Subject: Inspection robot for outdoor substations

Hello,

We supply monitoring systems to grid operators. Their staff still walk the switchyards to read dials and look for hot joints. We want to offer them a four-wheeled battery robot that makes these rounds alone, and expect to take 120 a year.

It drives itself on service roads of concrete and gravel, at 1 m/s or more, and climbs 15° ramps. It needs 60 mm of ground clearance, and must turn round on a track 1.3 m wide. It has to pass a 900 mm gate and fit our vans: at most 1,150 mm long when ready to drive, 1,200 mm high in any position, and 120 kg. Please give it points for lifting and lashing.

It carries a zoom camera and a thermal imager, up to 0.5 kg each. Both must look in every direction round the robot, and from 25° below the horizon to straight overhead. Moving between any two views may take five seconds, and a stored view must come back within 0.2°.

The supply is 36 V, and a charge must last five hours. Our docks exist already. Two sprung jaws close on flat contacts 86 mm apart over their outer faces, centred 317 mm above the road. The jaws touch 55 mm inside the dock's mouth; the robot may stop up to 15 mm short of the mouth. The jaws float sideways. They supply 15 A. Away from the dock, the robot's contacts must be dead.

The robot lives outdoors in rain and dust; we ask for IP54. It must notice people and obstacles ahead across a half circle. An emergency stop must halt all motion without relying on software, and the robot must then stay put on the ramp.

Our mechanics must be able to change the battery with ordinary garage equipment, leaving the cameras in place, and reach the fuses without stripping the robot.

Regards

# The design

**What the ramp and the turn ask of the wheels**

I size the drive at the full 120 kg, so 294 N stands on each wheel. On a 15° ramp, gravity and 3% rolling drag pull with 339 N. If the lower axle does all the work, each of its wheels needs 339 × 0.15 / 2 = 25 N m.

Car steering fails on the narrow track. With a 500 mm wheelbase, a 650 mm track and 45° of lock, the outer front wheel sweeps a circle well over 2 m across. I fix the wheels and steer by speed difference. On the spot, the tyres' corners then sweep 1.12 m at most.

The price is scrubbing. At a friction of 0.8, each wheel needs 0.8 × 294 × 250/325 × 0.15 = 27 N m, and this case sets the motor. A 250 W servo gives 0.8 N m at 3,000 rpm. Through 40:1 at 90% that is 28.8 N m, which I rate at 28, at 75 rpm, or 1.18 m/s on 300 mm tyres. The driver's current limit allows 45 N m for short efforts.

**Getting the battery out under the motors**

The battery measures 290 × 284 × 132 mm and weighs 17 kg, so it belongs low, between the axles. It can't leave sideways, because only 200 mm is free between front and rear tyres. It must go out to the rear, under the motors.

Motors in line with the axles would have their undersides at 120 mm and block it. I therefore split the ratio: a 20:1 planetary reducer, then a 20 and 40 tooth spur pair of module 2.5 that lifts the motor 75 mm. The motor's underside is now at 195 mm and the drive pads end at 188. The cradle's top, lowered by 100 mm, is at 168.

The cradle is bolted T-slot section. It hangs from the rails on four M5 screws, which a driver reaches from below through holes in the lower rails. With the robot on stands, a trolley jack does the rest.

**Axles and frame**

There is no suspension, so on rough ground one wheel may carry double: 589 N, with 471 N of side force at the tyre. At the inner end of the hub's keyseat this bends the axle with 589 × 0.061 + 471 × 0.15 = 107 N m. The 20 mm section with its keyseat has 642 mm³, which gives 166 MPa, and the axle nut's 31 kN adds 31,000 / 293 = 106 MPa. In the 13 mm neck behind the thread, the nut's pull alone gives 31,000 / 133 = 233 MPa. Quenched and tempered 42CrMo4 yields at about 750 MPa, so it bears a single such load, 166 + 106 = 272 MPa. Fatigue isn't shown: the bending reverses with every turn of the wheel, and the keyseat and the shoulder from 25 to 20 mm, drawn with a sharp corner, raise the stress. Before release I must give that shoulder a radius and work out the axle's life. The 16MnCr5 gears are case hardened.

Each drive bolts to a 12 mm pad welded under a 30 × 3 mm rail. A wheel outside its rail tries to twist it. A 6 mm tie plate therefore joins left and right pads, so that the opposed moments meet in the plate. Each pad also has a 14 mm eye for hoist and straps.

At 480 a year I mill gear cases and covers from 6061 plate; a casting tool isn't justified. Their dowel holes are reamed through together, so each case keeps its own cover.

**A tub that keeps the rain out**

A moulded shell would need large tools for 120 robots. I cut and fold 2 mm 5052 sheet instead. Belly, skirts and side panels are welded to the frame's rails and to each other with unbroken seams, which leaves the top and the openings for cables, sensors and charging head to seal. The deck is in two covers that meet round the mast. They press on a sponge bulb along the skirts' edge, and a 6 mm upstand keeps deck water from the mast's gasket. A membrane vent in the belly lets the tub breathe as it cools.

The covers are 460 mm wide and stay about 29 mm inside the tyres on each side. The fuse block and both fuse boxes lie under a hatch with six M4 screws.

**How high the cameras must stand**

If the head stood on the deck, its tilt axis would be at 621 mm. Its view over the nose would dip only 15°, and 25° is asked. On a mast the axis is at 906 mm and the view dips 36°.

The mast also houses the laser scanner. On the nose, the scanner would sit low among grass and compete with the charging gear. Between mast plinth and mast top it has a roof. The first thing beside its beam is its own bracket, 14° behind the side, so its 190° field is free. It can't see low objects, so two ultrasonic sensors face forward, two look out from the nose's slanted corners and two face back, all 284 mm above the road.

Four extruded pillars, 34 mm square, carry the top. A 3 g jolt on the 10 kg head gives 10 × 9.81 × 3 × 0.406 = 119 N m at their feet, or about 475 N in each pillar. The M6 screw at each end holds that: even the softest stainless class yields only at 20.1 × 210 = 4,200 N.

**Turning without end, and coming back to the same dial**

A cable loop would limit pan to one turn. Crossing its dead point means nearly a full turn back, six seconds at 60°/s. A slip ring of 12 ways removes the limit. A network switch in the head puts both cameras on one link, so the ways suffice.

Both axes use the same drive: a stepper, a 2:1 belt and a 50:1 worm set. At speed it gives 0.15 × 100 × 0.4 = 6 N m. The pods together weigh about 5.7 kg and their middle lies 26 mm ahead of the axis, so tilt needs 1.5 N m. Pan needs about 1 N m to reach speed in a quarter second. The worm's 4.1° lead holds the view while friction stays above 0.07. Its 0.05 mm of backlash at a 31.25 mm radius is 0.09°.

One hollow shaft carries a pod on each side, so both cameras tilt together, and their cables run inside it. The pod tubes are one 6063 extrusion, used end for end, with milled bezels and caps. The thermal imager looks through germanium, since glass stops its wavelengths.

**Reaching into the dock**

Fixed contacts would stick out into mud and knocks. Mine lie flush in the flanks of an acetal block, which a self-locking actuator pushes out by 100 mm on two 10 mm rods. Extended, the contacts cover 47 to 79 mm ahead of the nose; the dock needs 55 to 70. Behind its nose the block is a sleeve that fills the opening through the whole stroke, against a rubber wiper. A diode keeps battery voltage off the contacts.

The battery's cells must not be charged below freezing. The pack's own protection therefore refuses charge below 0 °C, and the dock first feeds a 200 W heating mat inside the pack. At about 1 kJ per kilogram and degree, warming 17 kg from -20 to 5 °C takes 425 kJ, or 35 minutes, plus what the box loses to the wind.

A pack that refuses charge can't take the current that the motors return downhill either. On the 15° ramp, gravity less rolling drag pushes with 305 - 34 = 271 N, which is 320 W at 1.18 m/s. A 4 ohm brake resistor on the drivers' supply, beside the fuses, cuts in at 48 V, above the 44 V of a full pack, and takes 576 W. Ten metres of ramp give it at most 2.7 kJ, which warms its 200 g by about 15 K.

**Stopping without software**

The stop button has two break contacts. One drops the motor contactor and a relay for the actuator and head motors. The other cuts the 24 V line that alone feeds the wheel brakes and the drivers' safe-torque-off inputs. The brakes are spring-applied and close even if a rolling motor keeps its driver alive. On the ramp each lower brake must hold 22.9 / 40 = 0.57 N m.

**Cables, assembly and service**

Motor leads enter through belly grommets with a bore for each cable. Assembly starts with the welded, coated hull. Then come the fittings in belly and skirts, drives, battery cradle, charging head, equipment plates, mast and head, covers, and finally wheels. The covers come off with the mast standing: undo eight screws, lift 2.5 mm, slide clear and unplug.

**Check against the brief**

The tests that I ask for in the last paragraph, on reversing and on charging in frost, hold up the release, as does the axle's fatigue sum.

- Speed: met, 1.18 m/s. Ramp: met, 25 of 28 N m.
- Clearance: met, 72 mm under the gear cases. Turning: the swept width is met, 1.12 m; the torque, 27 of 28 N m at a friction of 0.8, is to be tested on dry concrete.
- Size: met, about 785 mm wide, 1,000 mm long with the charging head in, and about 1,074 mm high at the worst tilt.
- Mass: estimated at 96 kg, and about 104 kg by adding up the pieces; to be weighed. Lashing points: met. Lifting: the same four eyes serve, but they lie under the covers' overhang, so the slings need a wide spreader beam; to be tested.
- Camera payload: met, since a further 0.5 kg at each pod's front brings tilt to 1.5 + 2 × 0.5 × 9.81 × 0.12 = 2.7 of 6 N m. View: met, endless pan and -30° to +90°. Change of view: about 4 s, to be tested with full pods.
- Return to a view: 0.09° from backlash; the whole chain is to be tested.
- Supply: met, 36 V. Five hours: 36 V × 50 Ah allows 360 W on average; to be tested on a real round.
- Dock fit: met, with the reach above and contacts 86 mm over their faces, centred at 317 mm. Charging at 15 A: met, through 20 A fuses, 4 mm² leads and a 30 A diode. Dead contacts: to be tested, since they rest on the diode.
- IP54: to be tested, as are temperatures in the closed tub in full sun.
- Obstacles ahead: field of view met; detection to be tested.
- Stop: met by the circuit. Holding on the ramp: to be tested; the model gives the brake no rating, so the motor's order must ask for at least 0.57 N m.
- Battery and fuse access: met.

The weak spots are my trade-offs. Turning on the spot at 120 kg nearly uses up the rated torque. Above a friction of 0.82 it draws on the short-time 45 N m, and if the motors overheat in the test on concrete, a larger size must replace them. Rigid axles leave uneven ground to the tyres. Behind the robot there are only two ultrasonic sensors, so it reverses slowly. The controller must allow reversing only where the robot has no room to turn, as at the dock or in a 900 mm gate, and stop it at any echo; these rules aren't in the model yet. The speed limit has to come from stopping tests with dummies behind tail and wheels; leaving the dock will take longer. The cameras sit 318 mm apart, which is 3.6° at 5 m, so a close target needs a small pan between the two pictures. Charging in frost takes longer, since the mat must warm the cells first; mat and brake resistor are to be tested with a cold pack.

design.py (build123d, millimetres) builds the pieces and their assembly, and ends with product, the parts list, where each made piece names the folder of its shop programs. Part 1 of 6:

FILE: design.py
"""Four-wheel substation inspection robot: skid-steered chassis, scanner mast and pan-tilt head with two camera pods."""

from collections import defaultdict, namedtuple
from functools import cache, wraps
from math import acos, asin, atan, atan2, cos, degrees, hypot, pi, radians, sin, sqrt, tan

from build123d import *


# Wheels
TRACK, TYRE_D, TREAD_PITCHES, KNOB_H = 650, 300, 14, 6
WHEELBASE = 500
AXLE_Z = TYRE_D / 2
BEAD_R, RIM_FLANGE_R, RIM_HALF, RIM_DISC = 76.2, 87, 50, 3  # 6 inch rim
WHEEL_PCD, WHEEL_PILOT = 80, 50  # four M8

# Welded frame
TUBE, TUBE_WALL = 30, 3
RAIL_X, RAIL_FRONT, RAIL_REAR, FRAME_Z = 169, -380, 430, 268
FRAME_TOP, FLANK_X = FRAME_Z + TUBE, RAIL_X + TUBE / 2
CROSS_Y = (-365, -WHEELBASE / 2, 10, WHEELBASE / 2, 415)
CROSS_TOP_X = 44
BEARER_X, BEARER_T, BEARER_FRONT, BEARER_REAR = 120, 10, -270, 345
PAD_INNER, PAD_OUTER, PAD_T, PAD_LOW, PAD_GAP, PAD_ARCH = 94, 82, 12, 38, 88, 108
TOW_EYE, TOW_EYE_D, TOW_EYE_R = (97, 96), 14, 17
TIE_Y, TIE_T, TIE_Z, TIE_HOLE, TIE_PITCH = 165, 6, (196, 262), 36, 52
VENT_D, VENT_AT = 6, 12  # at each end of every closed tube
DECK_SCREW_Y = (-255, -180, -60, 330)
TRAY_SCREW_Y, DRIVER_PLATE_SCREW_Y, POWER_PLATE_SCREW_Y = (-205, -35), (45, 215), (285, 410)

# Battery cradle
SLOT_BAR, CRADLE_Z, CRADLE_HALF, CRADLE_POST_Y = 20, 103, 172, 140
CRADLE_TOP, CRADLE_BAR_Y = CRADLE_Z + SLOT_BAR, CRADLE_HALF - SLOT_BAR / 2
CORE_DEPTH = 6.5  # screw heads are sunk through the slot's lips, and bear on the section's core
HANGER_Y, KEY_HOLE = 110, 7  # four screws hold the cradle up; a driver reaches them from below, with the covers on
STOP_H = 38
FLOOR_T, STOP_T, STOP_SCREW_X = 5, 10, 100
BATTERY, BATTERY_PLAY, STRAP_Y, STRAP_W = (290, 284, 132), 0.5, 80, 30
BATTERY_Z, BATTERY_PLUG_Z, BATTERY_DATA_X = CRADLE_TOP + FLOOR_T, 52, 24

# Wheel drive: z runs outward from the pad's face, y upward from the axle
MODULE, PINION_TEETH, GEAR_TEETH, BACKLASH, REDUCER_RATIO = 2.5, 20, 40, 0.1, 20
PINION_Y = MODULE * (PINION_TEETH + GEAR_TEETH) / 2
CASE_R, CASE_HEAD_W, CASE_TOP, COVER_R, EAR_R, EAR_CIRCLE = 78, 88, 111, 70, 8, 69
LUG_HALF, LUG_LOW, LUG_T = 81, 40, 18
CASE_BACK, CASE_FLOOR, CASE_SPLIT, COVER_IN, COVER_OUT = 3, 21, 37.6, 38, 46
CASE_GASKET_T, END_PLAY = 0.5, 0.3  # the gasket is squeezed by a fifth; axle and pinion float
AXLE_BOSS_R, AXLE_BOSS_END, PINION_BOSS_R, PINION_BOSS_END = 56, 72, 32, 68
GEAR_ROOM_R, PINION_ROOM_R, GEAR_IN, GEAR_OUT = 62, 32, 22, 37
GEAR_SEAT, GEAR_GRIP, GEAR_BOSS_R, GEAR_END = 30, 0.04, 23, 44  # the press fit alone carries over 200 N m
REDUCER_FACE, REDUCER_L, MOTOR_L, MOTOR_SIZE = 12, 80, 114, 60
REDUCER_PCD, REDUCER_PILOT, MOTOR_PCD, MOTOR_PILOT, MOTOR_SHAFT = 52, 40, 70, 50, 14  # 60 mm servo frame
JOURNAL, HUB_SEAT, AXLE_SHOULDER, HUB_IN, HUB_FACE, HUB_OUT, AXLE_END = 25, 20, 74, 79, 116, 120, 144
MOUNT_X, MOUNT_Y, MOUNT_DOWEL_Y = 70, (55, 97), 76
B6205, B6005, B6805, B608 = (25, 52, 15), (25, 47, 12), (25, 37, 7), (8, 22, 7)  # bore, outside, width
SEAL_W = 7
SLIP, TIGHT, PILOT_PLAY = 0.02, 0.01, 0.15  # on the diameter of a shaft in an H7 bore, and of a pilot in a turned one
KEY_GRIP, GLUE_GAP = 0.02, 0.06  # keyseats are P9
GEAR_KEY, HUB_KEY, PINION_KEY, HEAD_KEY = (8, 7, 20, 4), (6, 6, 32, 3.5), (5, 5, 25, 3), (4, 4, 12, 2.5)  # DIN 6885: width, height, length, depth in the shaft
GEAR_KEY_Z, HUB_KEY_Z, PINION_KEY_Z = 32.5, 96, 32
HARD_CORNER = 0.5  # radius in a keyway that is quenched

# Shell, 2 mm sheet
SHEET, BEND_R, SEAM_Y, SEAM_GAP = 2, 2, 180, 4
FOAM_T, FOAM_GAP, SEAM_FOAM_T = 3, 2, 6  # foam is squeezed by a third
NOSE_SEAM_Y = -300  # the brake needs short legs on the nose
SKIRT_X, SKIRT_LOW, SKIRT_TOP = FLANK_X + SHEET, 265, 380
NOSE, NOSE_FLANK_Y = (141, -495), -390
TAIL, TAIL_FLANK_Y = (156, 470), 440
BAND_X, BAND_LOW, BAND_TOP, DECK_X, DECK_Z, COVER_BEND_R = 230, 368, 398, 161, 452, 4
BAND_NOSE, BAND_NOSE_FLANK_Y, DECK_NOSE = (149, -510), -300, (118, -335)
BAND_TAIL, BAND_TAIL_FLANK_Y, DECK_TAIL = (190, 490), 450, (141, 420)
SOFFIT_Z, SOFFIT_LAP, RIB_W = 386, 8, 12
EDGE_SEAL, EDGE_SQUEEZE, COVER_LIFT = (9, 7), 2, 2.5  # width and depth of its clip; a cover is lifted off the bulb before it slides
KERB_H, KERB_R = 6, 4
HATCH, HATCH_Y, HATCH_R, HATCH_LAP, LID_RIM, LID_T = (162, 76), 362, 7, 16, 10, 4.5  # over the fuses
SONAR_X, SONAR_Z, SONAR_ALONG = 95, 284, 22
SWITCH_ALONG, SOCKET_ALONG, SWITCH_Z, SWITCH_CUT, SOCKET_D, SOCKET_PITCH = 52, 62, 320, (22, 28), 22, 26
HANDLE_Y, HANDLE_HALF, HANDLE_H, HANDLE_T, HANDLE_SCREW_X = -272, 64, 29, 16, 53
NOSE_CAMERA, NOSE_CAMERA_Z = (48, 43, 26), 434
NOSE_CAMERA_SCREW = (15, 420)
HOUSING_W, HOUSING_FRONT, HOUSING_TOP, HOUSING_REAR = 86, -478, 460, -345
LAMP_AT = (138, 375)
SPEAKER_AT, SPEAKER, SPEAKER_PCD, GRILLE_PITCH, GRILLE_RINGS, GRILLE_HOLE = (90, -298), 52, 62, 5.5, 4, 3
STOP_BUTTON_DOWN, ANTENNA_X, ANTENNA_Y, ANTENNA_H = 30, 113, 402, 28
BOX_HALF, BOX_FRONT, BOX_REAR, BOX_LOW, BOX_FLANGE, BOX_GLAND_Z = 70, -375, -295, 183, 24, 220
BELLY_Z = FRAME_Z - SHEET
BOX_SCREWS = [(s * (BOX_HALF + 14), y) for s in (-1, 1) for y in (-340, -308)]
READER_SCREWS = [(s * 48, (BOX_FRONT + BOX_REAR) / 2) for s in (-1, 1)]
GROMMET_HOLE, GROMMET_X, GROMMET_Y, NOSE_GROMMET = 24, 34, 183, (56, -420)
BREATHER_D, BREATHER_L, BREATHER_HOLE, BELLY_BREATHER = 12, 8, 12.5, (0, 340)  # M12 x 1.5 membrane vent, facing down
MOTOR_GROMMETS = [(a * GROMMET_X, b * GROMMET_Y) for a in (-1, 1) for b in (-1, 1)]
MOTOR_WAYS, BATTERY_WAYS, NOSE_WAYS = ((4, 0, 7), (-4, 0, 5)), ((-4.5, 2, 7), (4.5, 2, 7), (0, -6, 3)), ((0, 0, 5),)  # x, y and diameter of each cable in its grommet

# Charging head
CHARGE_Z, CARRIER, CARRIER_FRONT, NOSE_FRAME, NOSE_OPENING = 317, (86, 120, 80), -503, (110, 100, 10), (90, 84)
CARRIER_R, LEAD_IN = 6, 5  # the bevel round its nose parts the dock's sprung jaws
CARRIER_MARK = (12, 24)  # a round seat on the centre line: diameter, height above the middle
CARRIER_NOSE, CARRIER_WALL = 36, 5  # behind its solid nose it is a sleeve, which fills the opening through the whole stroke
WIPER, WIPER_R, WIPER_GRIP = (96, 90), 8, 0.5
CONTACT, CONTACT_SETBACK, CONTACT_SCREW_Z, CONTACT_LEAD = (32, 64, 3), 14, 20, (12, 22)
STROKE, ROD_X, ROD_D, GUIDE_Y, GUIDE_L, BUSH = 100, 26, 10, -375, 50, (14, 20)
ROD_SEAT_Y = CARRIER_FRONT + CARRIER_NOSE
ROD_L, ROD_STUD = GUIDE_Y + GUIDE_L / 2 + STROKE - ROD_SEAT_Y + 5, 19
EYE_Y = ROD_SEAT_Y - 12

# Equipment: width, length, height and place
PLATE_T, MOUNT_H, STANDOFF_H, BOARD_T = 3, 15, 8, 1.6
COMPUTER, COMPUTER_AT = (180, 130, 55), (-60, -120)
DRIVER, DRIVER_X, DRIVER_Y = (74, 104, 34), (-120, -40, 40, 120), 100
CONTACTOR, RADIO, POWER_X, POWER_Y = (52, 100, 36), (54, 100, 28), 116, 338
FUSE_BLOCK, FUSE_BOX, FUSE_BOX_X, FUSE_Y = (64, 56, 30), (48, 56, 30), 58, HATCH_Y - 2
BRAKE_RESISTOR, BRAKE_RESISTOR_AT = (150, 18, 30), (-10, 296)  # between the fuses and the plate's front edge
DIODE, DIODE_X, CONVERTERS, CONVERTER_X, CONVERTER_Y = (40, 40, 22), -141, ((64, 40, 30), (96, 40, 34)), (-86, 104), 199
CONTROLLER, CONTROLLER_AT, HEAD_BOARD, BOARD_EDGE = (100, 130), (100, -120), (116, 68), 5
UNIT_EAR, PLUG_H = 7, 8
CONTROLLER_PLUGS = {"sonar 1": (-30, -56), "sonar 2": (-15, -56), "sonar 3": (0, -56), "sonar 4": (15, -56), "reader": (30, -56), "actuator": (-42, -34), "computer": (-42, -8), "inertial": (-42, 12),
                    "scanner": (-42, 32), "drivers": (-24, 56), "supply": (-6, 56), "coil": (10, 56), "stop": (26, 56), "lamp": (42, 34), "sonar 5": (42, 14), "sonar 6": (42, -6),
                    "battery": (42, -24), "dock": (42, -39), "head": (5, -45), "24 V": (26, -45), "brakes": (29, 45)}
HEAD_PLUGS = {"zoom": (-39, 34), "thermal": (-23, 34), "slip ring": (-2, 34), "tilt motor": (19.5, 34), "pan motor": (31, 34), "tilt encoder": (43, 34), "front limit": (58, 3), "pan encoder": (58, -8), "rear limit": (58, -19)}

# Mast
PLINTH_HALF, PLINTH_FRONT, PLINTH_REAR, PLINTH_Z, PLINTH_T, PLINTH_EAVE = 163, -45, 305, DECK_Z - SHEET, 25, 5
CORE_HALF, CORE_WAIST, CORE_Y, CORE_H, CORE_R = 134, 144, (-28, 288), 11, 8  # the plinth stands on its core, which is widest at the covers' seam
PILLAR, PILLAR_Y, FOOT_H, MAST_FRONT = 34, (142, 268), 25, -5
MAST_HALF, MAST_REAR = BEARER_X + PILLAR / 2, PILLAR_Y[1] + PILLAR / 2
FOOT_Z = PLINTH_Z + PLINTH_T
PILLAR_Z, TOP_Z, TOP_T, SKIN, RIB = FOOT_Z + FOOT_H, 710, 27, 3, 4
MAST_BOLT_Y, PILLAR_SCREW_Z = (20, 95, 205), (530, 680)
WALL_Y, WALL_T, SLOT, SLOT_Z = PILLAR_Y[0] + PILLAR / 2, 3, (76, 14), 694
PLINTH_FOAM, KERB_GAP = (6, 10), 4  # round the core; the kerbs wedge onto it, and squeeze it by a third
MAST_CABLE_AT, MAST_CABLE_D, TOP_CABLE_AT = (0, 225), 44, (-115, 208)
PLINTH_WAYS, TOP_WAYS = ((0, -12, 6), (7, 10, 4), (12, -3, 6), (-7, 10, 5), (-12, -3, 5)), ((4, 0, 5), (-4, 0, 5))
SLOT_WAYS = ((-14, 0, 6), (18, 0, 4), (26, 0, 6))
SCANNER_R, SCANNER_Y, SCANNER_LOW, SCANNER_TOP, WINDOW_LOW, WINDOW_TOP = 73, 86, 479, 630, 486, 569
SCANNER_REAR, BRACKET_X, BRACKET_Z, BRACKET_PITCH, BRACKET_H = WALL_Y - 4, 84, 551, 59, 142
SCANNER_SCREWS = [(PILLAR_Y[0] - PILLAR / 2 - 10, BRACKET_Z + s * 44) for s in (-1, 1)]  # ahead of the pillars, where a key reaches them

# Head: z from the underside of its floor
PAN_Y, PAN_POSE, TILT_POSE, TILT_RANGE, TILT_OVERRUN = 140, 21, 20, (-30, 90), 3
HEAD_PLATE, HEAD_PLATE_T = 198, 6
PEDESTAL_Z, PEDESTAL_H, PEDESTAL_R, PEDESTAL_FLANGE, PEDESTAL_PCD = TOP_Z + TOP_T + HEAD_PLATE_T, 56, 59, (78, 20), 136
PANEL, PANEL_Y, PANEL_Z, PANEL_SCREW, PLUG_X, PLUG_Z = (82, 33, 6), -40, 38, (36, 12), 21, 33.5
PEDESTAL_ROOM_R, PANEL_WALL, HAND_HOLE_H = 52, 10, 17
HEAD_Z, HEAD_HALF, SIDE_T, BARREL_R, HEAD_DEPTH, HEAD_LOW, TILT_Z = 813, 85, 10, 80, 73, -3, 93
NECK_R, NECK_H, NECK_PCD, HEAD_BEVEL = 50, 12, 84, 8
HEAD_WALL, HEAD_FLOOR_T, HEAD_MOUTH, FLOOR_PLAY, PORT_R = 3, 8, 62.5, 0.3, 5.5
GASKET_T, GASKET_GAP, CORD_D, CORD_GROOVE = 2, 1.6, 2, (2.6, 1.3)  # gaskets and cords are squeezed by a fifth
LAND_D, LAND_HALF = 7, 47  # lands stand through the gaskets, so that every screw clamps metal on metal
FLOOR_FLANGE = (5, 114, 13)  # at each end of the floor; the gasket runs along it, above the land
SIDE_IN = HEAD_HALF - SIDE_T
SHELL_HALF = SIDE_IN - GASKET_GAP
SHELL_PORTS = [(0, TILT_Z + 73), (-73, TILT_Z), (73, TILT_Z), (-67, 15), (67, 15)]
FLOOR_SCREW_Y, FLOOR_DOWEL_Y, SIDE_DOWEL_DEPTH = 40, 24, 7
HEAD_BREATHER = (50, 46)  # under the floor; the pods breathe through the tilt shaft
DOWEL_SLOT = (1, 4)  # between its centres, and width: it takes the second dowel of a side or pod
HUB_R, SPINDLE_FLANGE, SPINDLE_PCD, SPINDLE_BORE, SPINDLE_TOP = 30, (28, 8), 42, 12.5, 58
SLIP_RING_FLANGE, SLIP_RING_L, SLIP_RING_PCD, STUB_D, STUB_H, TONGUE_HOLE = (24, 2), 32, 18, 5, 9.5, 9
SPINDLE_STEP = PEDESTAL_Z + PEDESTAL_H - HEAD_Z
SPINDLE_SEAL, HUB_SEAL, BASE_SEAL, FACE_GROOVE = (53, 2), (66, 2), (112, 2), (3, 1.5)  # O-rings round the spindle's flange, between hub and floor, and under the pedestal
TILT_BEARING_X, TILT_TUBE, FLANGE_X, FLANGE_R, FLANGE_DOWEL, POD_SEAT = 69, (28, 12), 86, 33, 22.5, 20
POD_BORE, POD_SCREW, POD_KEY_HOLE, FLANGE_SOCKET = 33, (20, 10), 9, 7
SHAFT_SEAL, SHAFT_GROOVE_W = (22, 2), 2.6  # O-ring between tilt shaft and flange
SEAT_SEAL, SEAT_CORD, SEAT_GROOVE = (27.5, 20, 12), 1.5, (2, 1.15)  # O-ring between flange and pod, round the screws: half length, half height, radius
WAVE_GAP, WAVE_FREE, WAVE_T, WAVE_COUNT = 1.5, 1.5, 0.4, 3  # nested wave washers behind the left bearing hold the shaft against the right one
CAM_R, CAM_TIP, CAM_LUG, STOP_R, STOP_DEPTH = 20, 33, 10, 29, 7
VANE_R, VANE_T, BEAM_R, SWITCH_R, SWITCH_SCREW_R = 41, 2, 38, 46, (50, 57)
LIMIT_OVERRUN, LIMIT_SETTING = 1, 1.5  # degrees beyond the range at which the vane's edge breaks a beam; mm that a switch slides each way
HEAD_BOARD_Y, HEAD_BOARD_Z, BOARD_FOOT_SCREW = -36, 52, (40, -48)

# Worm drive of pan and tilt: z along the wheel's axis from its middle, the worm along x
WORM_MODULE, WHEEL_TEETH, WORM_D, WORM_HALF, WORM_BACKLASH = 1.25, 50, 17.5, 14, 0.05  # a matched catalogue set for 40 mm centres; axial module
WORM_LEAD, WHEEL_R, WORM_HUB, WORM_PIN = pi * WORM_MODULE, WORM_MODULE * WHEEL_TEETH / 2, 12, 3
WORM_Y = WHEEL_R + WORM_D / 2
WHEEL_HALF, WHEEL_BOSS, RING_Z, WHEEL_HUB, RING = 5, 6, 8, 14, (36, 46)
DRIVE_H, CHEEK_IN, CHEEK_OUT, CHEEK_HALF, SHORT_CHEEK, BRACKET_FOOT = 28, 28, 37, 21, 17, 7
BRACKET_SCREWS, BRACKET_DOWELS, DOWEL_DEPTH = [(-46, 19), (46, 19)], [(-46, 9), (46, 9)], 5  # the dowels fix the centre distance
DISC_SPRING, SPRING_ROOM, CUP_FLOOR = (10.2, 20, 0.5), 1.2, 1.8  # two DIN 2093 springs, 2.3 high when free, press 260 N on the bearings; the worm's rated thrust is 192 N
BELT_SPAN, BELT_X, BELT_W, PULLEY_TEETH = 45.7, -44.5, 6, (16, 32)  # GT2, 140 long
STEPPER, STEPPER_L, STEPPER_PITCH, STEPPER_PILOT, RETAINER_PITCH = 42, 40, 31, 22, 16  # NEMA 17
READ_HEAD_SCREWS = [((CHEEK_IN + CHEEK_OUT) / 2, WORM_Y + s * 15) for s in (-1, 1)]
PAN_WHEEL_Z, TILT_WHEEL_X = HEAD_FLOOR_T + DRIVE_H, SIDE_IN - DRIVE_H

# Pods: y along the line of sight from the tilt axis
POD_X, POD_R, POD_FLAT, POD_LOW, POD_FRONT, POD_REAR = 159, 62, 36, -51, -120, 68
BEZEL_T, CAP_T, POD_WALL = 9, 9, 3
POD_FACE, POD_PAD, OUTER_PAD = 54, 47, 54  # the seat for the flange, the wall behind it, and the wall opposite
APERTURE, LENS_Z, HOOD_R, HOOD_T, HOOD_SPAN, VISOR = 74, 7, 64.5, 1.5, 160, 34
GLASS, WINDOW_SCREW_R, HOOD_SCREW_Y = (82, 5), 46.5, (-70, 35)
POD_PORTS = [(-48, 29), (48, 29), (-30, -44), (30, -44)]
TUBE_FRONT, TUBE_REAR = POD_FRONT + BEZEL_T + GASKET_GAP, POD_REAR - CAP_T - GASKET_GAP
SLED_W, SLED_T, SLED_Z, SLED_WALL_Z, SLED_EAR, SLED_EAR_Z = 64, 2.5, LENS_Z - 30, -6, 12.5, (-15, 23)
SLED_SCREW, CAMERA_SCREW_X, CAMERA_SCREW_Y = (39.5, (-8, 16)), 16, (-70, -30)
SHAFT_END = POD_X - POD_PAD + 7

PITCH = {2.5: 0.45, 3: 0.5, 4: 0.7, 5: 0.8, 6: 1, 8: 1.25, 12: 1.5}
CLEAR = {2.5: 2.9, 3: 3.4, 4: 4.5, 5: 5.5, 6: 6.6, 8: 9}
CAP_HEAD = {3: 5.5, 4: 7, 5: 8.5, 6: 10, 8: 13}
SUNK_HEAD = {4: 8.96, 6: 13.44}
CLINCH, RIVET_NUT = {3: (4.2, 6.3, 1.5), 4: (5.4, 7.9, 2)}, (7, 9, 11.5)  # hole, outside, height
UP, DOWN, LEFT, RIGHT, FORE, AFT = (0, 0, 1), (0, 0, -1), (-1, 0, 0), (1, 0, 0), (0, -1, 0), (0, 1, 0)
BELOW, ABOVE = (Align.CENTER, Align.CENTER, Align.MAX), (Align.CENTER, Align.CENTER, Align.MIN)
SIDES = (-1, 1)


# ---------------------------------------------------------------- features

Bore = namedtuple("Bore", "kind at way d depth through")
hole_table = []


def piece(make):
    """Builds a piece once, and gives it the table of its holes."""

    @cache
    @wraps(make)
    def made(*sizes):
        first = len(hole_table)
        part = make(*sizes)
        part.holes = hole_table[first:]
        return part

    return made


def aim(at, way):
    """The place at a point whose -z runs along way."""
    return Plane(origin=at, z_dir=-Vector(way)).location


def hole(kind, spots, way, d, depth, through):
    hole_table.extend(Bore(kind, tuple(Vector(p)), tuple(Vector(way).normalized()), d, depth, through) for p in spots)
    with Locations(*[aim(p, way) for p in spots]):
        if kind == "sink":
            Cone(d / 2 - depth, d / 2, depth, align=BELOW, mode=Mode.SUBTRACT)
        else:
            Cylinder(d / 2, depth, align=BELOW, mode=Mode.SUBTRACT)
        if kind == "tap" and not through:
            Cylinder((d - PITCH[d]) / 2, depth + 2.5 * PITCH[d], align=BELOW, mode=Mode.SUBTRACT)


def drill(spots, way, d, depth):
    hole("drill", spots, way, d, depth, True)


def tap(spots, way, size, depth, through=False):
    hole("tap", spots, way, size, depth, through)


def recess(spots, way, d, depth, through=False):
    """A flat-bottomed round pocket."""
    hole("recess", spots, way, d, depth, through)


def lead_in(spots, way, d):
    hole("sink", spots, way, d + (1 if d > 8 else 0.6), 0.5 if d > 8 else 0.3, False)


def seat(spots, way, d, depth, through=False):
    """An H7 bore with its lead-in."""
    hole("seat", spots, way, d, depth, through)
    lead_in(spots, way, d)


def counterbore(spots, way, size, depth, head):
    drill(spots, way, CLEAR[size], depth)
    recess(spots, way, CAP_HEAD[size] + 1, head)


def countersink(spots, way, size, depth):
    drill(spots, way, CLEAR[size], depth)
    hole("sink", spots, way, SUNK_HEAD[size], (SUNK_HEAD[size] - CLEAR[size]) / 2, False)


def rivet_nut_holes(spots, way):
    drill(spots, way, RIVET_NUT[0], TUBE_WALL)
    hole("sink", spots, way, RIVET_NUT[1], (RIVET_NUT[1] - RIVET_NUT[0]) / 2, False)


def at_z(spots, z):
    return [(x, y, z) for x, y in spots]


def at_y(spots, y):
    return [(x, y, z) for x, z in spots]


def at_x(spots, x):
    return [(x, y, z) for y, z in spots]


def polar(r, angle, centre=(0, 0)):
    return (centre[0] + r * cos(radians(angle)), centre[1] + r * sin(radians(angle)))


def bolt_circle(pcd, centre=(0, 0)):
    return [polar(pcd / 2, 45 + 90 * k, centre) for k in range(4)]


def both(xs, ys):
    return [(s * xs, y) for s in SIDES for y in ys]


def across(y):
    """A sketch plane with x and z, which extrudes toward -y."""
    return Plane.XZ.offset(-y)


def block(xs, ys, zs, mode=Mode.ADD):
    """A box between the two limits of each axis."""
    with Locations([tuple(sum(span) / 2 for span in (xs, ys, zs))]):
        Box(*(abs(span[1] - span[0]) for span in (xs, ys, zs)), mode=mode)


def outline(corners, plane=Plane.XY):
    """A closed sketch through corners (u, v) or (u, v, radius)."""
    points, runs = [Vector(c[0], c[1]) for c in corners], []
    for k, (p, corner) in enumerate(zip(points, corners)):
        back, on = (points[k - 1] - p).normalized(), (points[(k + 1) % len(points)] - p).normalized()
        r, half = corner[2] if len(corner) > 2 else 0, acos(max(-1, back.dot(on))) / 2
        runs.append((p + back * (r / tan(half)), p + (back + on).normalized() * (r / sin(half) - r), p + on * (r / tan(half))) if r else (p,))
    with BuildSketch(plane) as sketch:
        with BuildLine():
            for before, run in zip(runs[-1:] + runs, runs):
                if (before[-1] - run[0]).length > 1e-6:
                    Line(before[-1], run[0])
                if len(run) == 3:
                    ThreePointArc(*run)
        make_face()
    return sketch.sketch


def discs(spots, d, plane=Plane.XY):
    with BuildSketch(plane) as sketch:
        with Locations(*spots):
            Circle(d / 2)
    return sketch.sketch


def symmetric(half):
    """Corners for the right half, followed by their mirror image."""
    return [*half, *[(-c[0], *c[1:]) for c in reversed(half) if c[0]]]


def rounded_box(half, y0, y1, r):
    return symmetric([(half, y0, r), (half, y1, r)])


def kinks(sketch):
    """The corners of a sketch at which its edges aren't tangent."""
    ends = [(edge.position_at(t), edge.tangent_at(t)) for edge in sketch.edges() for t in (0, 1)]
    ways = lambda corner: [way for p, way in ends if (p - Vector(corner)).length < 1e-4]
    return [v for v in sketch.vertices() if abs(ways(v)[0].dot(ways(v)[-1])) < 0.9999]


def soften(*amounts):
    """Grows and shrinks the sketch in hand: (r, -r) rounds its inside corners, (-r, r) its outside ones."""
    for amount in amounts:
        offset(amount=amount)


def chamfered(profile):
    """A turned profile (r, z) or (r, z, chamfer) as plain points."""
    points = []
    for k, c in enumerate(profile):
        for near in (profile[k - 1], profile[(k + 1) % len(profile)]) if len(c) > 2 else ():
            share = c[2] / hypot(near[0] - c[0], near[1] - c[1])
            points.append((c[0] + share * (near[0] - c[0]), c[1] + share * (near[1] - c[1])))
        if len(c) == 2:
            points.append(c)
    return points


def turn(profile, mode=Mode.ADD):
    revolve(outline(chamfered(profile), Plane.XZ), Axis.Z, mode=mode)


def bent(line, t, r):
    """The corners of a strip of thickness t that lies left of a line, with inside radius r at each bend."""
    points = [Vector(p) for p in line]
    normals = [Vector(a.Y - b.Y, b.X - a.X).normalized() for a, b in zip(points, points[1:])]
    near, far = [], []
    for p, a, b in zip(points, normals[:1] + normals, normals + normals[-1:]):
        q, swing = p + (a + b) * (t / (1 + a.dot(b))), a.cross(b).Z
        radii = (0, 0) if abs(swing) < 1e-9 else (r + t, r) if swing > 0 else (r, r + t)
        near.append((p.X, p.Y, radii[0]))
        far.append((q.X, q.Y, radii[1]))
    return near + far[::-1]


def fold(facets, t, r, gap=0.25, relief=1.5):
    """Folded sheet. facets: (corners on the outer face, anticlockwise from outside; the facet it hangs on). Other shared edges are weld seams."""
    loops = [[Vector(p) for p in corners] for corners, _ in facets]
    normals = [sum((a.cross(b) for a, b in zip(c, c[1:] + c[:1])), Vector()).normalized() for c in loops]
    edges = {(tuple(a), tuple(b)): i for i, c in enumerate(loops) for a, b in zip(c, c[1:] + c[:1])}
    lines = {}
    for i, (loop, n) in enumerate(zip(loops, normals)):
        sides = []
        for a, b in zip(loop, loop[1:] + loop[:1]):
            j, way = edges.get((tuple(b), tuple(a))), (b - a).normalized()
            swing = 0 if j is None else atan2(n.cross(normals[j]).dot(way), n.dot(normals[j]))
            bend = j is not None and (facets[i][1] == j or facets[j][1] == i)
            back = (r + t * (swing > 0)) * tan(abs(swing) / 2) if bend else (gap + t * tan(swing / 2)) * (j is not None)
            sides.append((a + n.cross(way) * back, way, j, swing))
        corners = [p + u * ((q - p).dot(n.cross(v)) / u.dot(n.cross(v))) for (p, u, *_), (q, v, *_) in zip(sides[-1:] + sides, sides)]
        extrude(Face(Wire.make_polygon(corners)), t, dir=-n)
        for side, a, b in zip(sides, corners, corners[1:] + corners[:1]):
            lines[i, side[2]] = (a, b, side[1], side[3])
    for j, (_, i) in enumerate(facets[1:], 1):
        (a, b, way, swing), (c, d, *_), n = lines[i, j], lines[j, i], normals[i]
        start, end = a + way * (max(0, (d - a).dot(way)) + relief), b + way * (min(0, (c - b).dot(way)) - relief)
        root = Face(Wire.make_polygon([start, end, end - n * t, start - n * t]))
        revolve(root, Axis(start + n * (-r - t if swing > 0 else r), way if swing > 0 else -way), degrees(abs(swing)))


def teeth(module, count, backlash, helix=0):
    """An involute wheel's outline, with a tooth on +x."""
    pressure = atan(tan(radians(20)) / cos(radians(helix)))
    pitch = module * count / 2 / cos(radians(helix))
    base, root, tip = pitch * cos(pressure), pitch - 1.25 * module, pitch + module
    involute = lambda a: tan(a) - a
    half = lambda r: degrees(pi / 2 / count - backlash / 2 / pitch + involute(pressure) - involute(acos(min(1, base / r))))
    radii = [root + (tip - root) * k / 5 for k in range(6)]
    with BuildSketch() as sketch:
        with BuildLine():
            for at in (360 * k / count for k in range(count)):
                rise, fall = [polar(r, at - half(r)) for r in radii], [polar(r, at + half(r)) for r in reversed(radii)]
                Spline(*rise)
                ThreePointArc(rise[-1], polar(tip, at), fall[0])
                Spline(*fall)
                ThreePointArc(fall[-1], polar(root, at + 180 / count), polar(root, at + 360 / count - half(root)))
        make_face()
    return sketch.sketch


def keyseat(key, d, z):
    """The pocket for a key on a shaft's +x side."""
    with BuildSketch(Plane.YZ.offset(d / 2 - key[3])) as pocket:
        with Locations((0, z)):
            SlotOverall(key[2] - KEY_GRIP, key[0] - KEY_GRIP, rotation=90)
    extrude(pocket.sketch, key[1], mode=Mode.SUBTRACT)


def dowel_slot(spot, way, along, depth):
    with BuildSketch(Plane(spot, along, way)) as slot:
        SlotCenterToCenter(*DOWEL_SLOT)
    extrude(slot.sketch, depth, dir=way, mode=Mode.SUBTRACT)
    lead_in([spot], way, DOWEL_SLOT[1])


def keyway_top(key, d):
    return d / 2 + key[1] - key[3] + 0.3


def keyway_section(key, d, r, z=0):
    top, half = keyway_top(key, d), key[0] / 2
    return outline([(0, -half), (top, -half, r), (top, half, r), (0, half)], Plane.XY.offset(z))


def keyway(key, d, z0, z1, r=0):
    """The broached groove on a bore's +x side."""
    extrude(keyway_section(key, d, r, z0), z1 - z0, dir=UP, mode=Mode.SUBTRACT)


def pockets(xs, ys, bosses, z):
    """The pockets between the ribs of a plate, round its bosses (x, y, radius)."""
    with BuildSketch(Plane.XY.offset(z)) as sketch:
        for x0, x1 in zip(xs, xs[1:]):
            for y0, y1 in zip(ys, ys[1:]):
                with Locations(((x0 + x1) / 2, (y0 + y1) / 2)):
                    Rectangle(x1 - x0 - RIB, y1 - y0 - RIB)
        for x, y, r in bosses:
            with Locations((x, y)):
                Circle(r, mode=Mode.SUBTRACT)
        fillet(kinks(sketch), 6.5)
    return sketch.sketch


# ---------------------------------------------------------------- frame

def square_tube(plane, length):
    with BuildSketch(plane) as section:
        Rectangle(TUBE, TUBE)
        Rectangle(TUBE - 2 * TUBE_WALL, TUBE - 2 * TUBE_WALL, mode=Mode.SUBTRACT)
    extrude(section.sketch, length)


CROSS_L, POST_L = 2 * RAIL_X - TUBE, DECK_Z - SHEET - BEARER_T - FRAME_TOP
RAIL_TOP_Y = TRAY_SCREW_Y + DRIVER_PLATE_SCREW_Y + POWER_PLATE_SCREW_Y


@piece
def make_frame_rail():
    with BuildPart() as rail:
        square_tube(across(RAIL_REAR), RAIL_REAR - RAIL_FRONT)
        rivet_nut_holes([(0, y, TUBE / 2) for y in RAIL_TOP_Y], DOWN)
        rivet_nut_holes([(0, s * HANGER_Y, -TUBE / 2) for s in SIDES], UP)
    return rail.part


@piece
def make_cross_tube():
    with BuildPart() as tube:
        square_tube(Plane.YZ.offset(-CROSS_L / 2), CROSS_L)
        rivet_nut_holes([(s * CROSS_TOP_X, 0, TUBE / 2) for s in SIDES], DOWN)
        drill(at_y(both(CROSS_L / 2 - VENT_AT, [TUBE_WALL + (VENT_D + 1 - TUBE) / 2]), -TUBE / 2), AFT, VENT_D, TUBE)
    return tube.part


@piece
def make_frame_post():
    with BuildPart() as post:
        square_tube(Plane.XY, POST_L)
        drill([(0, -TUBE / 2, z) for z in (VENT_AT, POST_L - VENT_AT)], AFT, VENT_D, TUBE)
    return post.part


@piece
def make_deck_bearer():
    with BuildPart() as bearer:
        block((-TUBE / 2, TUBE / 2), (BEARER_FRONT, BEARER_REAR), (-BEARER_T, 0))
        tap([(0, y, 0) for y in MAST_BOLT_Y], DOWN, 6, BEARER_T, True)
        tap([(0, y, 0) for y in DECK_SCREW_Y], DOWN, 5, BEARER_T, True)
    return bearer.part


@piece
def make_drive_pad():
    """Its leg on -x takes the tie; on +x, toward the robot's end, it has an eye for towing and lifting."""
    top, arch, tip, chin = FRAME_Z - AXLE_Z, PAD_GAP / 2, TOW_EYE[0] + TOW_EYE_R, TOW_EYE[1] - TOW_EYE_R
    dowels = both(MOUNT_X, [MOUNT_DOWEL_Y])
    with BuildPart() as pad:
        extrude(outline([(arch, PAD_ARCH, 4), (arch, PAD_LOW, 6), (PAD_OUTER, PAD_LOW, 6), (PAD_OUTER, chin, 10), (tip, chin, TOW_EYE_R), (tip, top),
                         (-PAD_INNER, top), (-PAD_INNER, PAD_LOW, 6), (-arch, PAD_LOW, 6), (-arch, PAD_ARCH, 4)]), PAD_T, dir=DOWN)
        drill([(*TOW_EYE, 0)], DOWN, TOW_EYE_D, PAD_T)
        tap(at_z(both(MOUNT_X, MOUNT_Y), 0), DOWN, 8, PAD_T, True)
        seat(at_z(dowels, 0), DOWN, 6, PAD_T, True)
        lead_in(at_z(dowels, -PAD_T), UP, 6)  # two of the four pads lie the other way round
    return pad.part


@piece
def make_pad_tie():
    """It joins a left and a right pad, so that the wheels' moments meet in it and spare the rails' walls."""
    height = TIE_Z[1] - TIE_Z[0]
    with BuildPart() as tie:
        Box(2 * (FLANK_X - PAD_T), height, TIE_T, align=ABOVE)
        drill([(k * TIE_PITCH, 0, 0) for k in range(-2, 3)], UP, TIE_HOLE, TIE_T)
    return tie.part


def hull_corners(inset, r):
    """The four corners of the skirts' right half, so far inside their outer face."""
    line = [(0, NOSE[1]), NOSE, (SKIRT_X, NOSE_FLANK_Y), (SKIRT_X, TAIL_FLANK_Y), TAIL, (0, TAIL[1])]
    return bent(line, inset, r)[:len(line) - 1:-1][1:-1]


@piece
def make_belly_plate():
    """It fills the skirts at nose and tail, and laps the rails between the drive pads."""
    inner, notch = RAIL_X - SLOT_BAR / 2 - 2, WHEELBASE / 2 + TOW_EYE[0] + TOW_EYE_R + 6
    nose, front, rear, tail = hull_corners(SHEET, BEND_R)
    half = [nose, front, (FLANK_X, -notch), (inner, -notch, 2), (inner, notch, 2), (FLANK_X, notch), rear, tail]
    with BuildPart() as belly:
        extrude(outline(symmetric(half)), SHEET, dir=UP)
        drill(at_z(BOX_SCREWS, 0), UP, CLINCH[4][0], SHEET)
        drill(at_z([*MOTOR_GROMMETS, (0, GROMMET_Y), NOSE_GROMMET], 0), UP, GROMMET_HOLE, SHEET)
        drill([(*BELLY_BREATHER, 0)], UP, BREATHER_HOLE, SHEET)
    return belly.part


# ---------------------------------------------------------------- battery cradle

def slot_section(plane):
    """20 x 20 T-slot section, slot 6."""
    side = [(10, 10, 1), *[(-c[0], *c[1:]) for c in symmetric([(-3.1, 10), (-3.1, 8.2), (-5.5, 8.2), (-5.5, 6.6), (-2.8, 3.9)])]]
    corners = []
    for _ in range(4):
        corners += side
        side = [(-c[1], c[0], *c[2:]) for c in side]
    return outline(corners, plane) - discs([(0, 0)], 4.2, plane)


CRADLE_BAR_L, CRADLE_POST_L = 2 * RAIL_X - SLOT_BAR, FRAME_Z - SLOT_BAR - CRADLE_TOP


@piece
def make_cradle_rail():
    with BuildPart() as rail:
        extrude(slot_section(Plane.XZ), CRADLE_HALF, both=True)
        counterbore([(0, s * CRADLE_POST_Y, -SLOT_BAR / 2) for s in SIDES], UP, 5, SLOT_BAR, CORE_DEPTH)
        counterbore([(SLOT_BAR / 2, s * CRADLE_BAR_Y, 0) for s in SIDES], LEFT, 5, SLOT_BAR, CORE_DEPTH)
        drill([(0, s * HANGER_Y, -SLOT_BAR / 2) for s in SIDES], UP, KEY_HOLE, SLOT_BAR)
    return rail.part


@piece
def make_cradle_top_rail():
    with BuildPart() as rail:
        extrude(slot_section(Plane.XZ), CRADLE_POST_Y + SLOT_BAR / 2, both=True)
        counterbore([(0, s * CRADLE_POST_Y, SLOT_BAR / 2) for s in SIDES], DOWN, 5, SLOT_BAR, CORE_DEPTH)
        counterbore([(0, s * HANGER_Y, -SLOT_BAR / 2) for s in SIDES], UP, 5, SLOT_BAR, CORE_DEPTH)
    return rail.part


def tapped_slot_bar(length):
    with BuildPart() as bar:
        extrude(slot_section(Plane.XY), length, dir=UP)
        tap([(0, 0, 0)], UP, 5, 19)
        tap([(0, 0, length)], DOWN, 5, 19)
    return bar.part


@piece
def make_cradle_bar():
    return tapped_slot_bar(CRADLE_BAR_L)


@piece
def make_cradle_post():
    return tapped_slot_bar(CRADLE_POST_L)


STOP_Y, HANGERS = (BATTERY[1] + STOP_T) / 2 + BATTERY_PLAY, both(RAIL_X, (-HANGER_Y, HANGER_Y))


@piece
def make_battery_floor():
    wide, narrow, step = RAIL_X + SLOT_BAR / 2, RAIL_X - SLOT_BAR / 2 - 2, CRADLE_POST_Y - SLOT_BAR / 2 - 5
    end = CRADLE_HALF - 4
    with BuildPart() as floor:
        extrude(outline(symmetric([(narrow, -end, 4), (narrow, -step, 6), (wide, -step, 4), (wide, step, 4), (narrow, step, 6), (narrow, end, 4)])), FLOOR_T, dir=UP)
        drill(at_z(both(RAIL_X, (-STRAP_Y, STRAP_Y)), FLOOR_T), DOWN, CLEAR[5], FLOOR_T)
        drill(at_z(both(STOP_SCREW_X, (-STOP_Y, STOP_Y)), FLOOR_T), DOWN, CLEAR[4], FLOOR_T)
        drill(at_z(HANGERS, FLOOR_T), DOWN, KEY_HOLE, FLOOR_T)
    return floor.part


@piece
def make_battery_stop():
    with BuildPart() as stop:
        Box(BATTERY[0] + 10, STOP_T, STOP_H, align=ABOVE)
        tap(at_z(both(STOP_SCREW_X, [0]), 0), UP, 4, 13)
    return stop.part


@piece
def make_battery_strap():
    leg, foot = BATTERY[0] / 2 + BATTERY_PLAY, RAIL_X + SLOT_BAR / 2
    with BuildPart() as strap:
        extrude(outline(bent(symmetric([(-foot, 0), (-leg, 0), (-leg, BATTERY[2] + FOAM_GAP)]), SHEET, BEND_R), Plane.XZ), STRAP_W / 2, both=True)
        drill(at_z(both(RAIL_X, [0]), SHEET), DOWN, CLEAR[5], SHEET)
    return strap.part


@piece
def make_battery_pad():
    with BuildPart() as pad:
        extrude(outline(rounded_box(BATTERY[0] / 2 - 10, -STRAP_W / 2, STRAP_W / 2, 2)), FOAM_T, dir=DOWN)
    return pad.part


# ---------------------------------------------------------------- wheel drive

LOW_SCREWS = [polar(EAR_CIRCLE, 157.5 + 45 * k) for k in range(6)]
COVER_SCREWS = LOW_SCREWS + both(44, [60]) + both(42, [100])
COVER_DOWELS = both(EAR_CIRCLE, [0])


def case_outline(r, z):
    """The round foot, the head over the pinion, and an ear at each screw and dowel."""
    with BuildSketch(Plane.XY.offset(z)) as sketch:
        Circle(r)
        with Locations((0, CASE_TOP / 2)):
            RectangleRounded(CASE_HEAD_W, CASE_TOP, 14)
        with Locations(*COVER_SCREWS, *COVER_DOWELS):
            Circle(EAR_R)
        fillet(kinks(sketch), 4.5)
    return sketch.sketch


def gear_room(z):
    with BuildSketch(Plane.XY.offset(z)) as sketch:
        Circle(GEAR_ROOM_R)
        with Locations((0, PINION_Y)):
            Circle(PINION_ROOM_R)
        soften(6, -6)
    return sketch.sketch


def lightening(r0, r1, z):
    """A curved pocket round the lower part of an axle bearing."""
    with BuildSketch(Plane.XY.offset(z)) as sketch:
        SlotArc(CenterArc((0, 0), (r0 + r1) / 2, 150, 240, mode=Mode.PRIVATE), r1 - r0)
    return sketch.sketch


@piece
def make_gear_case():
    reducer, lug_plate = (0, PINION_Y), symmetric([(LUG_HALF, LUG_LOW, 4), (LUG_HALF, CASE_TOP, 10)])
    with BuildPart() as case:
        extrude(case_outline(CASE_R, CASE_BACK), CASE_SPLIT - CASE_BACK)
        with BuildSketch(Plane.XY.offset(CASE_BACK)) as lugs:
            Circle(CASE_R)
            add(outline(lug_plate))
            fillet(kinks(lugs), 4.5)
        extrude(amount=LUG_T - CASE_BACK)
        extrude(outline(lug_plate), CASE_BACK, dir=UP)
        extrude(gear_room(CASE_FLOOR), CASE_SPLIT, mode=Mode.SUBTRACT)
        extrude(lightening(31, GEAR_ROOM_R - 1, CASE_BACK + 3), CASE_FLOOR, mode=Mode.SUBTRACT)
        seat([(0, 0, CASE_FLOOR)], DOWN, B6205[1], B6205[2])
        recess([(0, 0, CASE_FLOOR - B6205[2])], DOWN, 42, 0.5)
        seat([(*reducer, CASE_FLOOR)], DOWN, REDUCER_PILOT, CASE_FLOOR - REDUCER_FACE, True)
        recess([(*reducer, 0)], UP, MOTOR_SIZE + 1, REDUCER_FACE)
        counterbore(at_z(bolt_circle(REDUCER_PCD, reducer), CASE_FLOOR), DOWN, 5, CASE_FLOOR - REDUCER_FACE, 5.5)
        tap(at_z(COVER_SCREWS, CASE_SPLIT), DOWN, 5, 13)
        seat(at_z(COVER_DOWELS, CASE_SPLIT), DOWN, 5, 9)
        drill(at_z(both(MOUNT_X, MOUNT_Y), LUG_T), DOWN, CLEAR[8], LUG_T)
        seat(at_z(both(MOUNT_X, [MOUNT_DOWEL_Y]), 0), UP, 6, LUG_T, True)
    return case.part


@piece
def make_gear_cover():
    plate, axle_floor, pinion_floor = COVER_OUT - COVER_IN, COVER_OUT + B6205[2] + END_PLAY, COVER_OUT + B6005[2] + END_PLAY
    with BuildPart() as cover:
        extrude(case_outline(COVER_R, COVER_IN), plate)
        with BuildSketch(Plane.XY.offset(COVER_OUT)):
            Circle(AXLE_BOSS_R)
            with Locations((0, PINION_Y)):
                Circle(PINION_BOSS_R)
            soften(6.5, -6.5)
        extrude(amount=PINION_BOSS_END - COVER_OUT)
        with Locations((0, 0, PINION_BOSS_END)):
            Cylinder(AXLE_BOSS_R, AXLE_BOSS_END - PINION_BOSS_END, align=ABOVE)
        extrude(lightening(31, AXLE_BOSS_R - 4, COVER_IN), PINION_BOSS_END - COVER_IN, mode=Mode.SUBTRACT)
        seat([(0, 0, COVER_IN)], UP, B6205[1], axle_floor - COVER_IN)
        recess([(0, 0, axle_floor)], UP, 36, AXLE_BOSS_END - axle_floor, True)
        seat([(0, 0, AXLE_BOSS_END)], DOWN, 40, SEAL_W)
        seat([(0, PINION_Y, COVER_IN)], UP, B6005[1], pinion_floor - COVER_IN)
        recess([(0, PINION_Y, pinion_floor)], UP, 39, 6)
        drill(at_z(COVER_SCREWS, COVER_IN), UP, CLEAR[5], plate)
        seat(at_z(COVER_DOWELS, COVER_IN), UP, 5, plate, True)
    return cover.part


@piece
def make_case_gasket():
    with BuildPart() as gasket:
        extrude(case_outline(COVER_R, 0) - gear_room(0), CASE_GASKET_T)
        drill(at_z(COVER_SCREWS + COVER_DOWELS, 0), UP, CLEAR[5], CASE_GASKET_T)
    return gasket.part


AXLE_START = CASE_FLOOR - B6205[2]
JOURNAL_R, GEAR_SEAT_R, HUB_SEAT_R = (JOURNAL + TIGHT) / 2, (GEAR_SEAT + GEAR_GRIP) / 2, (HUB_SEAT - SLIP) / 2
AXLE = [(0, AXLE_START), (JOURNAL_R, AXLE_START, 0.8), (JOURNAL_R, CASE_FLOOR), (GEAR_SEAT_R, CASE_FLOOR, 0.5), (GEAR_SEAT_R, GEAR_END), (17, GEAR_END, 0.3), (17, COVER_OUT, 1),
        (JOURNAL_R, COVER_OUT), (JOURNAL_R, AXLE_SHOULDER, 0.8), (HUB_SEAT_R, AXLE_SHOULDER), (HUB_SEAT_R, HUB_OUT - 5, 0.5), (6.5, HUB_OUT - 5), (6.5, HUB_OUT - 1), (8, HUB_OUT - 1), (8, AXLE_END, 1.3), (0, AXLE_END)]


@piece
def make_axle():
    with BuildPart() as axle:
        turn(AXLE)
        keyseat(GEAR_KEY, GEAR_SEAT, GEAR_KEY_Z)
        keyseat(HUB_KEY, HUB_SEAT, HUB_KEY_Z)
    return axle.part


def gear_blank(bore):
    tip = MODULE * (GEAR_TEETH + 2) / 2
    return [(bore / 2, GEAR_IN, 0.6), (tip, GEAR_IN), (tip, GEAR_OUT), (GEAR_BOSS_R, GEAR_OUT, 0.8), (GEAR_BOSS_R, GEAR_END, 0.5), (bore / 2, GEAR_END, 0.6)]

@piece
def make_axle_gear():
    with BuildPart() as gear:
        turn(gear_blank(GEAR_SEAT))
        extrude(teeth(MODULE, GEAR_TEETH, BACKLASH), GEAR_END, dir=UP, mode=Mode.INTERSECT)
        keyway(GEAR_KEY, GEAR_SEAT, GEAR_IN, GEAR_END, HARD_CORNER)
        drill(at_z([polar(33, 45 * (k + 0.5)) for k in range(8)], GEAR_OUT), DOWN, 16, GEAR_OUT - GEAR_IN)
    return gear.part


PINION_START, PINION_IN, PINION_OUT, PINION_END = REDUCER_FACE + 5, GEAR_IN - 0.5, GEAR_OUT + 0.5, COVER_OUT + B6005[2]


def pinion_blank(bore, journal):
    tip = MODULE * (PINION_TEETH + 2) / 2
    return [(bore / 2, PINION_START, 0.5), (13, PINION_START, 0.5), (13, PINION_IN, 1), (tip, PINION_IN), (tip, PINION_OUT), (15, PINION_OUT, 1), (15, COVER_OUT), (journal / 2, COVER_OUT), (journal / 2, PINION_END, 0.8), (bore / 2, PINION_END)]


@piece
def make_pinion():
    with BuildPart() as pinion:
        turn(pinion_blank(MOTOR_SHAFT, JOURNAL + TIGHT))
        extrude(teeth(MODULE, PINION_TEETH, BACKLASH), PINION_END, dir=UP, mode=Mode.INTERSECT)
        keyway(PINION_KEY, MOTOR_SHAFT, PINION_START, PINION_END, HARD_CORNER)
    return pinion.part


THRUST_COLLAR = [(HUB_SEAT / 2 + 0.05, AXLE_SHOULDER, 0.3), (20, AXLE_SHOULDER, 0.5), (20, HUB_IN, 0.5), (HUB_SEAT / 2 + 0.05, HUB_IN, 0.3)]


@piece
def make_thrust_collar():
    """It spreads the axle nut's 31 kN (100 N m) from the steel shoulder, 330 MPa, over the hub's whole face, 40 MPa."""
    with BuildPart() as collar:
        turn(THRUST_COLLAR)
    return collar.part


HUB_FLANGE_T = 12
WHEEL_HUB_PROFILE = [(HUB_SEAT / 2, HUB_IN, 0.5), (20, HUB_IN, 1), (20, HUB_FACE - HUB_FLANGE_T - 6), (26, HUB_FACE - HUB_FLANGE_T), (49, HUB_FACE - HUB_FLANGE_T, 1), (49, HUB_FACE, 1),
                     (WHEEL_PILOT / 2 - 0.1, HUB_FACE), (WHEEL_PILOT / 2 - 0.1, HUB_OUT, 1), (HUB_SEAT / 2, HUB_OUT, 0.5)]


@piece
def make_wheel_hub():
    with BuildPart() as hub:
        turn(WHEEL_HUB_PROFILE)
        keyway(HUB_KEY, HUB_SEAT, HUB_IN, HUB_OUT)
        tap(at_z(bolt_circle(WHEEL_PCD), HUB_FACE), DOWN, 8, HUB_FLANGE_T, True)
    return hub.part


# ---------------------------------------------------------------- shell

def on_facet(side, along, z):
    """The place on a corner facet of the nose, with z outward and y up."""
    run = Vector(side * (SKIRT_X - NOSE[0]), NOSE_FLANK_Y - NOSE[1]).normalized()
    return Plane(Vector(side * NOSE[0], NOSE[1], z) + run * along, run * side, (run * side).cross(Vector(UP)))


NOSE_SONARS = [Plane((s * SONAR_X, NOSE[1], SONAR_Z), RIGHT, FORE) for s in SIDES] + [on_facet(s, SONAR_ALONG, SONAR_Z) for s in SIDES]
TAIL_SONARS = [Plane((s * SONAR_X, TAIL[1], SONAR_Z), LEFT, AFT) for s in SIDES]
SWITCH_PLACE, SOCKET_PLACE = on_facet(1, SWITCH_ALONG, SWITCH_Z), on_facet(-1, SOCKET_ALONG, SWITCH_Z)
SOCKET_SCREWS = both(SOCKET_PITCH / 2, (-SOCKET_PITCH / 2, SOCKET_PITCH / 2))
NOSE_FRAME_SCREWS = both(NOSE_FRAME[0] / 2 - 4, (-14, 40))  # a driver reaches them over the cross tube
SPEAKER_SCREWS = bolt_circle(SPEAKER_PCD, SPEAKER_AT)


def skirt(line, sonars):
    extrude(outline(bent(line, SHEET, BEND_R), Plane.XY.offset(SKIRT_LOW)), SKIRT_TOP - SKIRT_LOW, dir=UP)
    for place in sonars:
        drill([place.origin], -place.z_dir, 18.5, SHEET)


@piece
def make_front_skirt():
    with BuildPart() as shell:
        skirt(symmetric([(-SKIRT_X, NOSE_SEAM_Y), (-SKIRT_X, NOSE_FLANK_Y), (-NOSE[0], NOSE[1])]), NOSE_SONARS)
        with BuildSketch(Plane((0, NOSE[1], CHARGE_Z), RIGHT, FORE)):
            RectangleRounded(*NOSE_OPENING, 3.5)
        with BuildSketch(SWITCH_PLACE):
            Rectangle(*SWITCH_CUT)
        extrude(amount=-SHEET, mode=Mode.SUBTRACT)
        drill([(x, NOSE[1], CHARGE_Z + z) for x, z in NOSE_FRAME_SCREWS], AFT, CLEAR[3], SHEET)
        drill([SOCKET_PLACE.origin], -SOCKET_PLACE.z_dir, SOCKET_D + 0.5, SHEET)
        drill([SOCKET_PLACE.from_local_coords(p) for p in SOCKET_SCREWS], -SOCKET_PLACE.z_dir, CLINCH[3][0], SHEET)
    return shell.part


@piece
def make_side_panel():
    with BuildPart() as panel:
        block((-SHEET / 2, SHEET / 2), (NOSE_SEAM_Y, SEAM_Y), (SKIRT_LOW, SKIRT_TOP))
    return panel.part


@piece
def make_rear_skirt():
    with BuildPart() as shell:
        skirt(symmetric([(SKIRT_X, SEAM_Y), (SKIRT_X, TAIL_FLANK_Y), TAIL]), TAIL_SONARS)
    return shell.part


def core_plan(grow, z):
    """The plinth's core, grown by so much all round."""
    with BuildSketch(Plane.XY.offset(z)) as plan:
        add(outline(symmetric([(CORE_HALF, CORE_Y[0], CORE_R), (CORE_WAIST, SEAM_Y), (CORE_HALF, CORE_Y[1], CORE_R)])))
        if grow:
            offset(amount=grow, kind=Kind.INTERSECTION)
    return plan.sketch


def cover(band_end, band_flank_y, deck_end, seam_y):
    """A deck with five sloping facets, each with its upright band."""
    deck_flank_y = deck_end[1] + (DECK_X - deck_end[0]) * (band_flank_y - band_end[1]) / (BAND_X - band_end[0])
    order = 1 if band_end[1] > 0 else -1
    deck = symmetric([(DECK_X, seam_y), (DECK_X, deck_flank_y), deck_end])[::order]
    band = symmetric([(BAND_X, seam_y), (BAND_X, band_flank_y), band_end])[::order]
    facets = [(at_z(deck, DECK_Z), None)]
    for k in range(5):
        facets.append(([(*deck[k + 1], DECK_Z), (*deck[k], DECK_Z), (*band[k], BAND_TOP), (*band[k + 1], BAND_TOP)], 0))
        facets.append(([(*band[k + 1], BAND_TOP), (*band[k], BAND_TOP), (*band[k], BAND_LOW), (*band[k + 1], BAND_LOW)], len(facets) - 1))
    fold(facets, SHEET, COVER_BEND_R)  # the seams between the facets are drawn open, but are welded shut and ground
    extrude(core_plan(KERB_GAP, DECK_Z), SHEET, dir=DOWN, mode=Mode.SUBTRACT)  # it slides off round the mast
    drill(at_z(both(BEARER_X, [y for y in DECK_SCREW_Y if (y - SEAM_Y) * order > 0]), DECK_Z), DOWN, CLEAR[5], SHEET)


NOSE_RISE = Vector(0, DECK_NOSE[1] - BAND_NOSE[1], DECK_Z - BAND_TOP).normalized()
NOSE_SLOPE = Plane((0, BAND_NOSE[1], BAND_TOP), RIGHT, Vector(RIGHT).cross(NOSE_RISE))
HOUSING_SCREWS = [NOSE_SLOPE.from_local_coords(p) for p in both(35, (58, 112))]


def slope_z(y):
    return BAND_TOP + (y - BAND_NOSE[1]) * NOSE_RISE.Z / NOSE_RISE.Y


@piece
def make_front_cover():
    with BuildPart() as shell:
        cover(BAND_NOSE, BAND_NOSE_FLANK_Y, DECK_NOSE, SEAM_Y - SEAM_GAP / 2)
        extrude(outline(rounded_box(28.5, 39, 100, 2), NOSE_SLOPE), SHEET, dir=-NOSE_SLOPE.z_dir, mode=Mode.SUBTRACT)
        drill(HOUSING_SCREWS, -NOSE_SLOPE.z_dir, CLEAR[4], SHEET)
        drill(at_z(both(HANDLE_SCREW_X, [HANDLE_Y]), DECK_Z), DOWN, CLEAR[5], SHEET)
        grille = [SPEAKER_AT] + [polar(ring * GRILLE_PITCH, 60 * k / ring, SPEAKER_AT) for ring in range(1, GRILLE_RINGS + 1) for k in range(6 * ring)]
        drill(at_z(grille, DECK_Z), DOWN, GRILLE_HOLE, SHEET)
        drill(at_z(SPEAKER_SCREWS, DECK_Z), DOWN, CLEAR[3], SHEET)
    return shell.part


TAIL_FALL = Vector(0, BAND_TAIL[1] - DECK_TAIL[1], BAND_TOP - DECK_Z).normalized()
STOP_BUTTON_PLACE = Plane(Vector(0, DECK_TAIL[1], DECK_Z) + TAIL_FALL * STOP_BUTTON_DOWN, RIGHT, Vector(RIGHT).cross(TAIL_FALL))


def hatch_plan(grow, y, z=0):
    """The opening over the fuses with its middle at y, grown by so much all round."""
    return outline(rounded_box(HATCH[0] / 2 + grow, *[y + s * (HATCH[1] / 2 + grow) for s in SIDES], HATCH_R), Plane.XY.offset(z))


@piece
def make_rear_cover():
    with BuildPart() as shell:
        cover(BAND_TAIL, BAND_TAIL_FLANK_Y, DECK_TAIL, SEAM_Y + SEAM_GAP / 2)
        extrude(hatch_plan(0, HATCH_Y, DECK_Z), SHEET, dir=DOWN, mode=Mode.SUBTRACT)
        drill(at_z([LAMP_AT], DECK_Z), DOWN, 22.5, SHEET)
        drill([STOP_BUTTON_PLACE.origin], -STOP_BUTTON_PLACE.z_dir, 22.5, SHEET)
        drill(at_z(both(ANTENNA_X, [ANTENNA_Y]), DECK_Z), DOWN, 12.5, SHEET)
    return shell.part


def soffit(band_end, band_flank_y, skirt_end, skirt_flank_y):
    """It closes the cover's overhang from below, and presses the seal on the skirt's edge."""
    way = 1 if band_end[1] > 0 else -1
    with BuildPart() as plate:
        for half, end, flank_y, inset, mode in ((BAND_X, band_end, band_flank_y, SHEET, Mode.ADD), (SKIRT_X, skirt_end, skirt_flank_y, SOFFIT_LAP, Mode.SUBTRACT)):
            with BuildSketch(Plane.XY.offset(SOFFIT_Z)):
                add(outline(symmetric([(half, SEAM_Y - way * 2 * SOFFIT_LAP), (half, flank_y), end])))
                offset(amount=-inset, kind=Kind.INTERSECTION)
            extrude(amount=SHEET, dir=UP, mode=mode)
        split(bisect_by=Plane((0, SEAM_Y + way * SEAM_GAP / 2, 0), z_dir=(0, way, 0)))
    return plate.part


@piece
def make_front_soffit():
    return soffit(BAND_NOSE, BAND_NOSE_FLANK_Y, NOSE, NOSE_FLANK_Y)
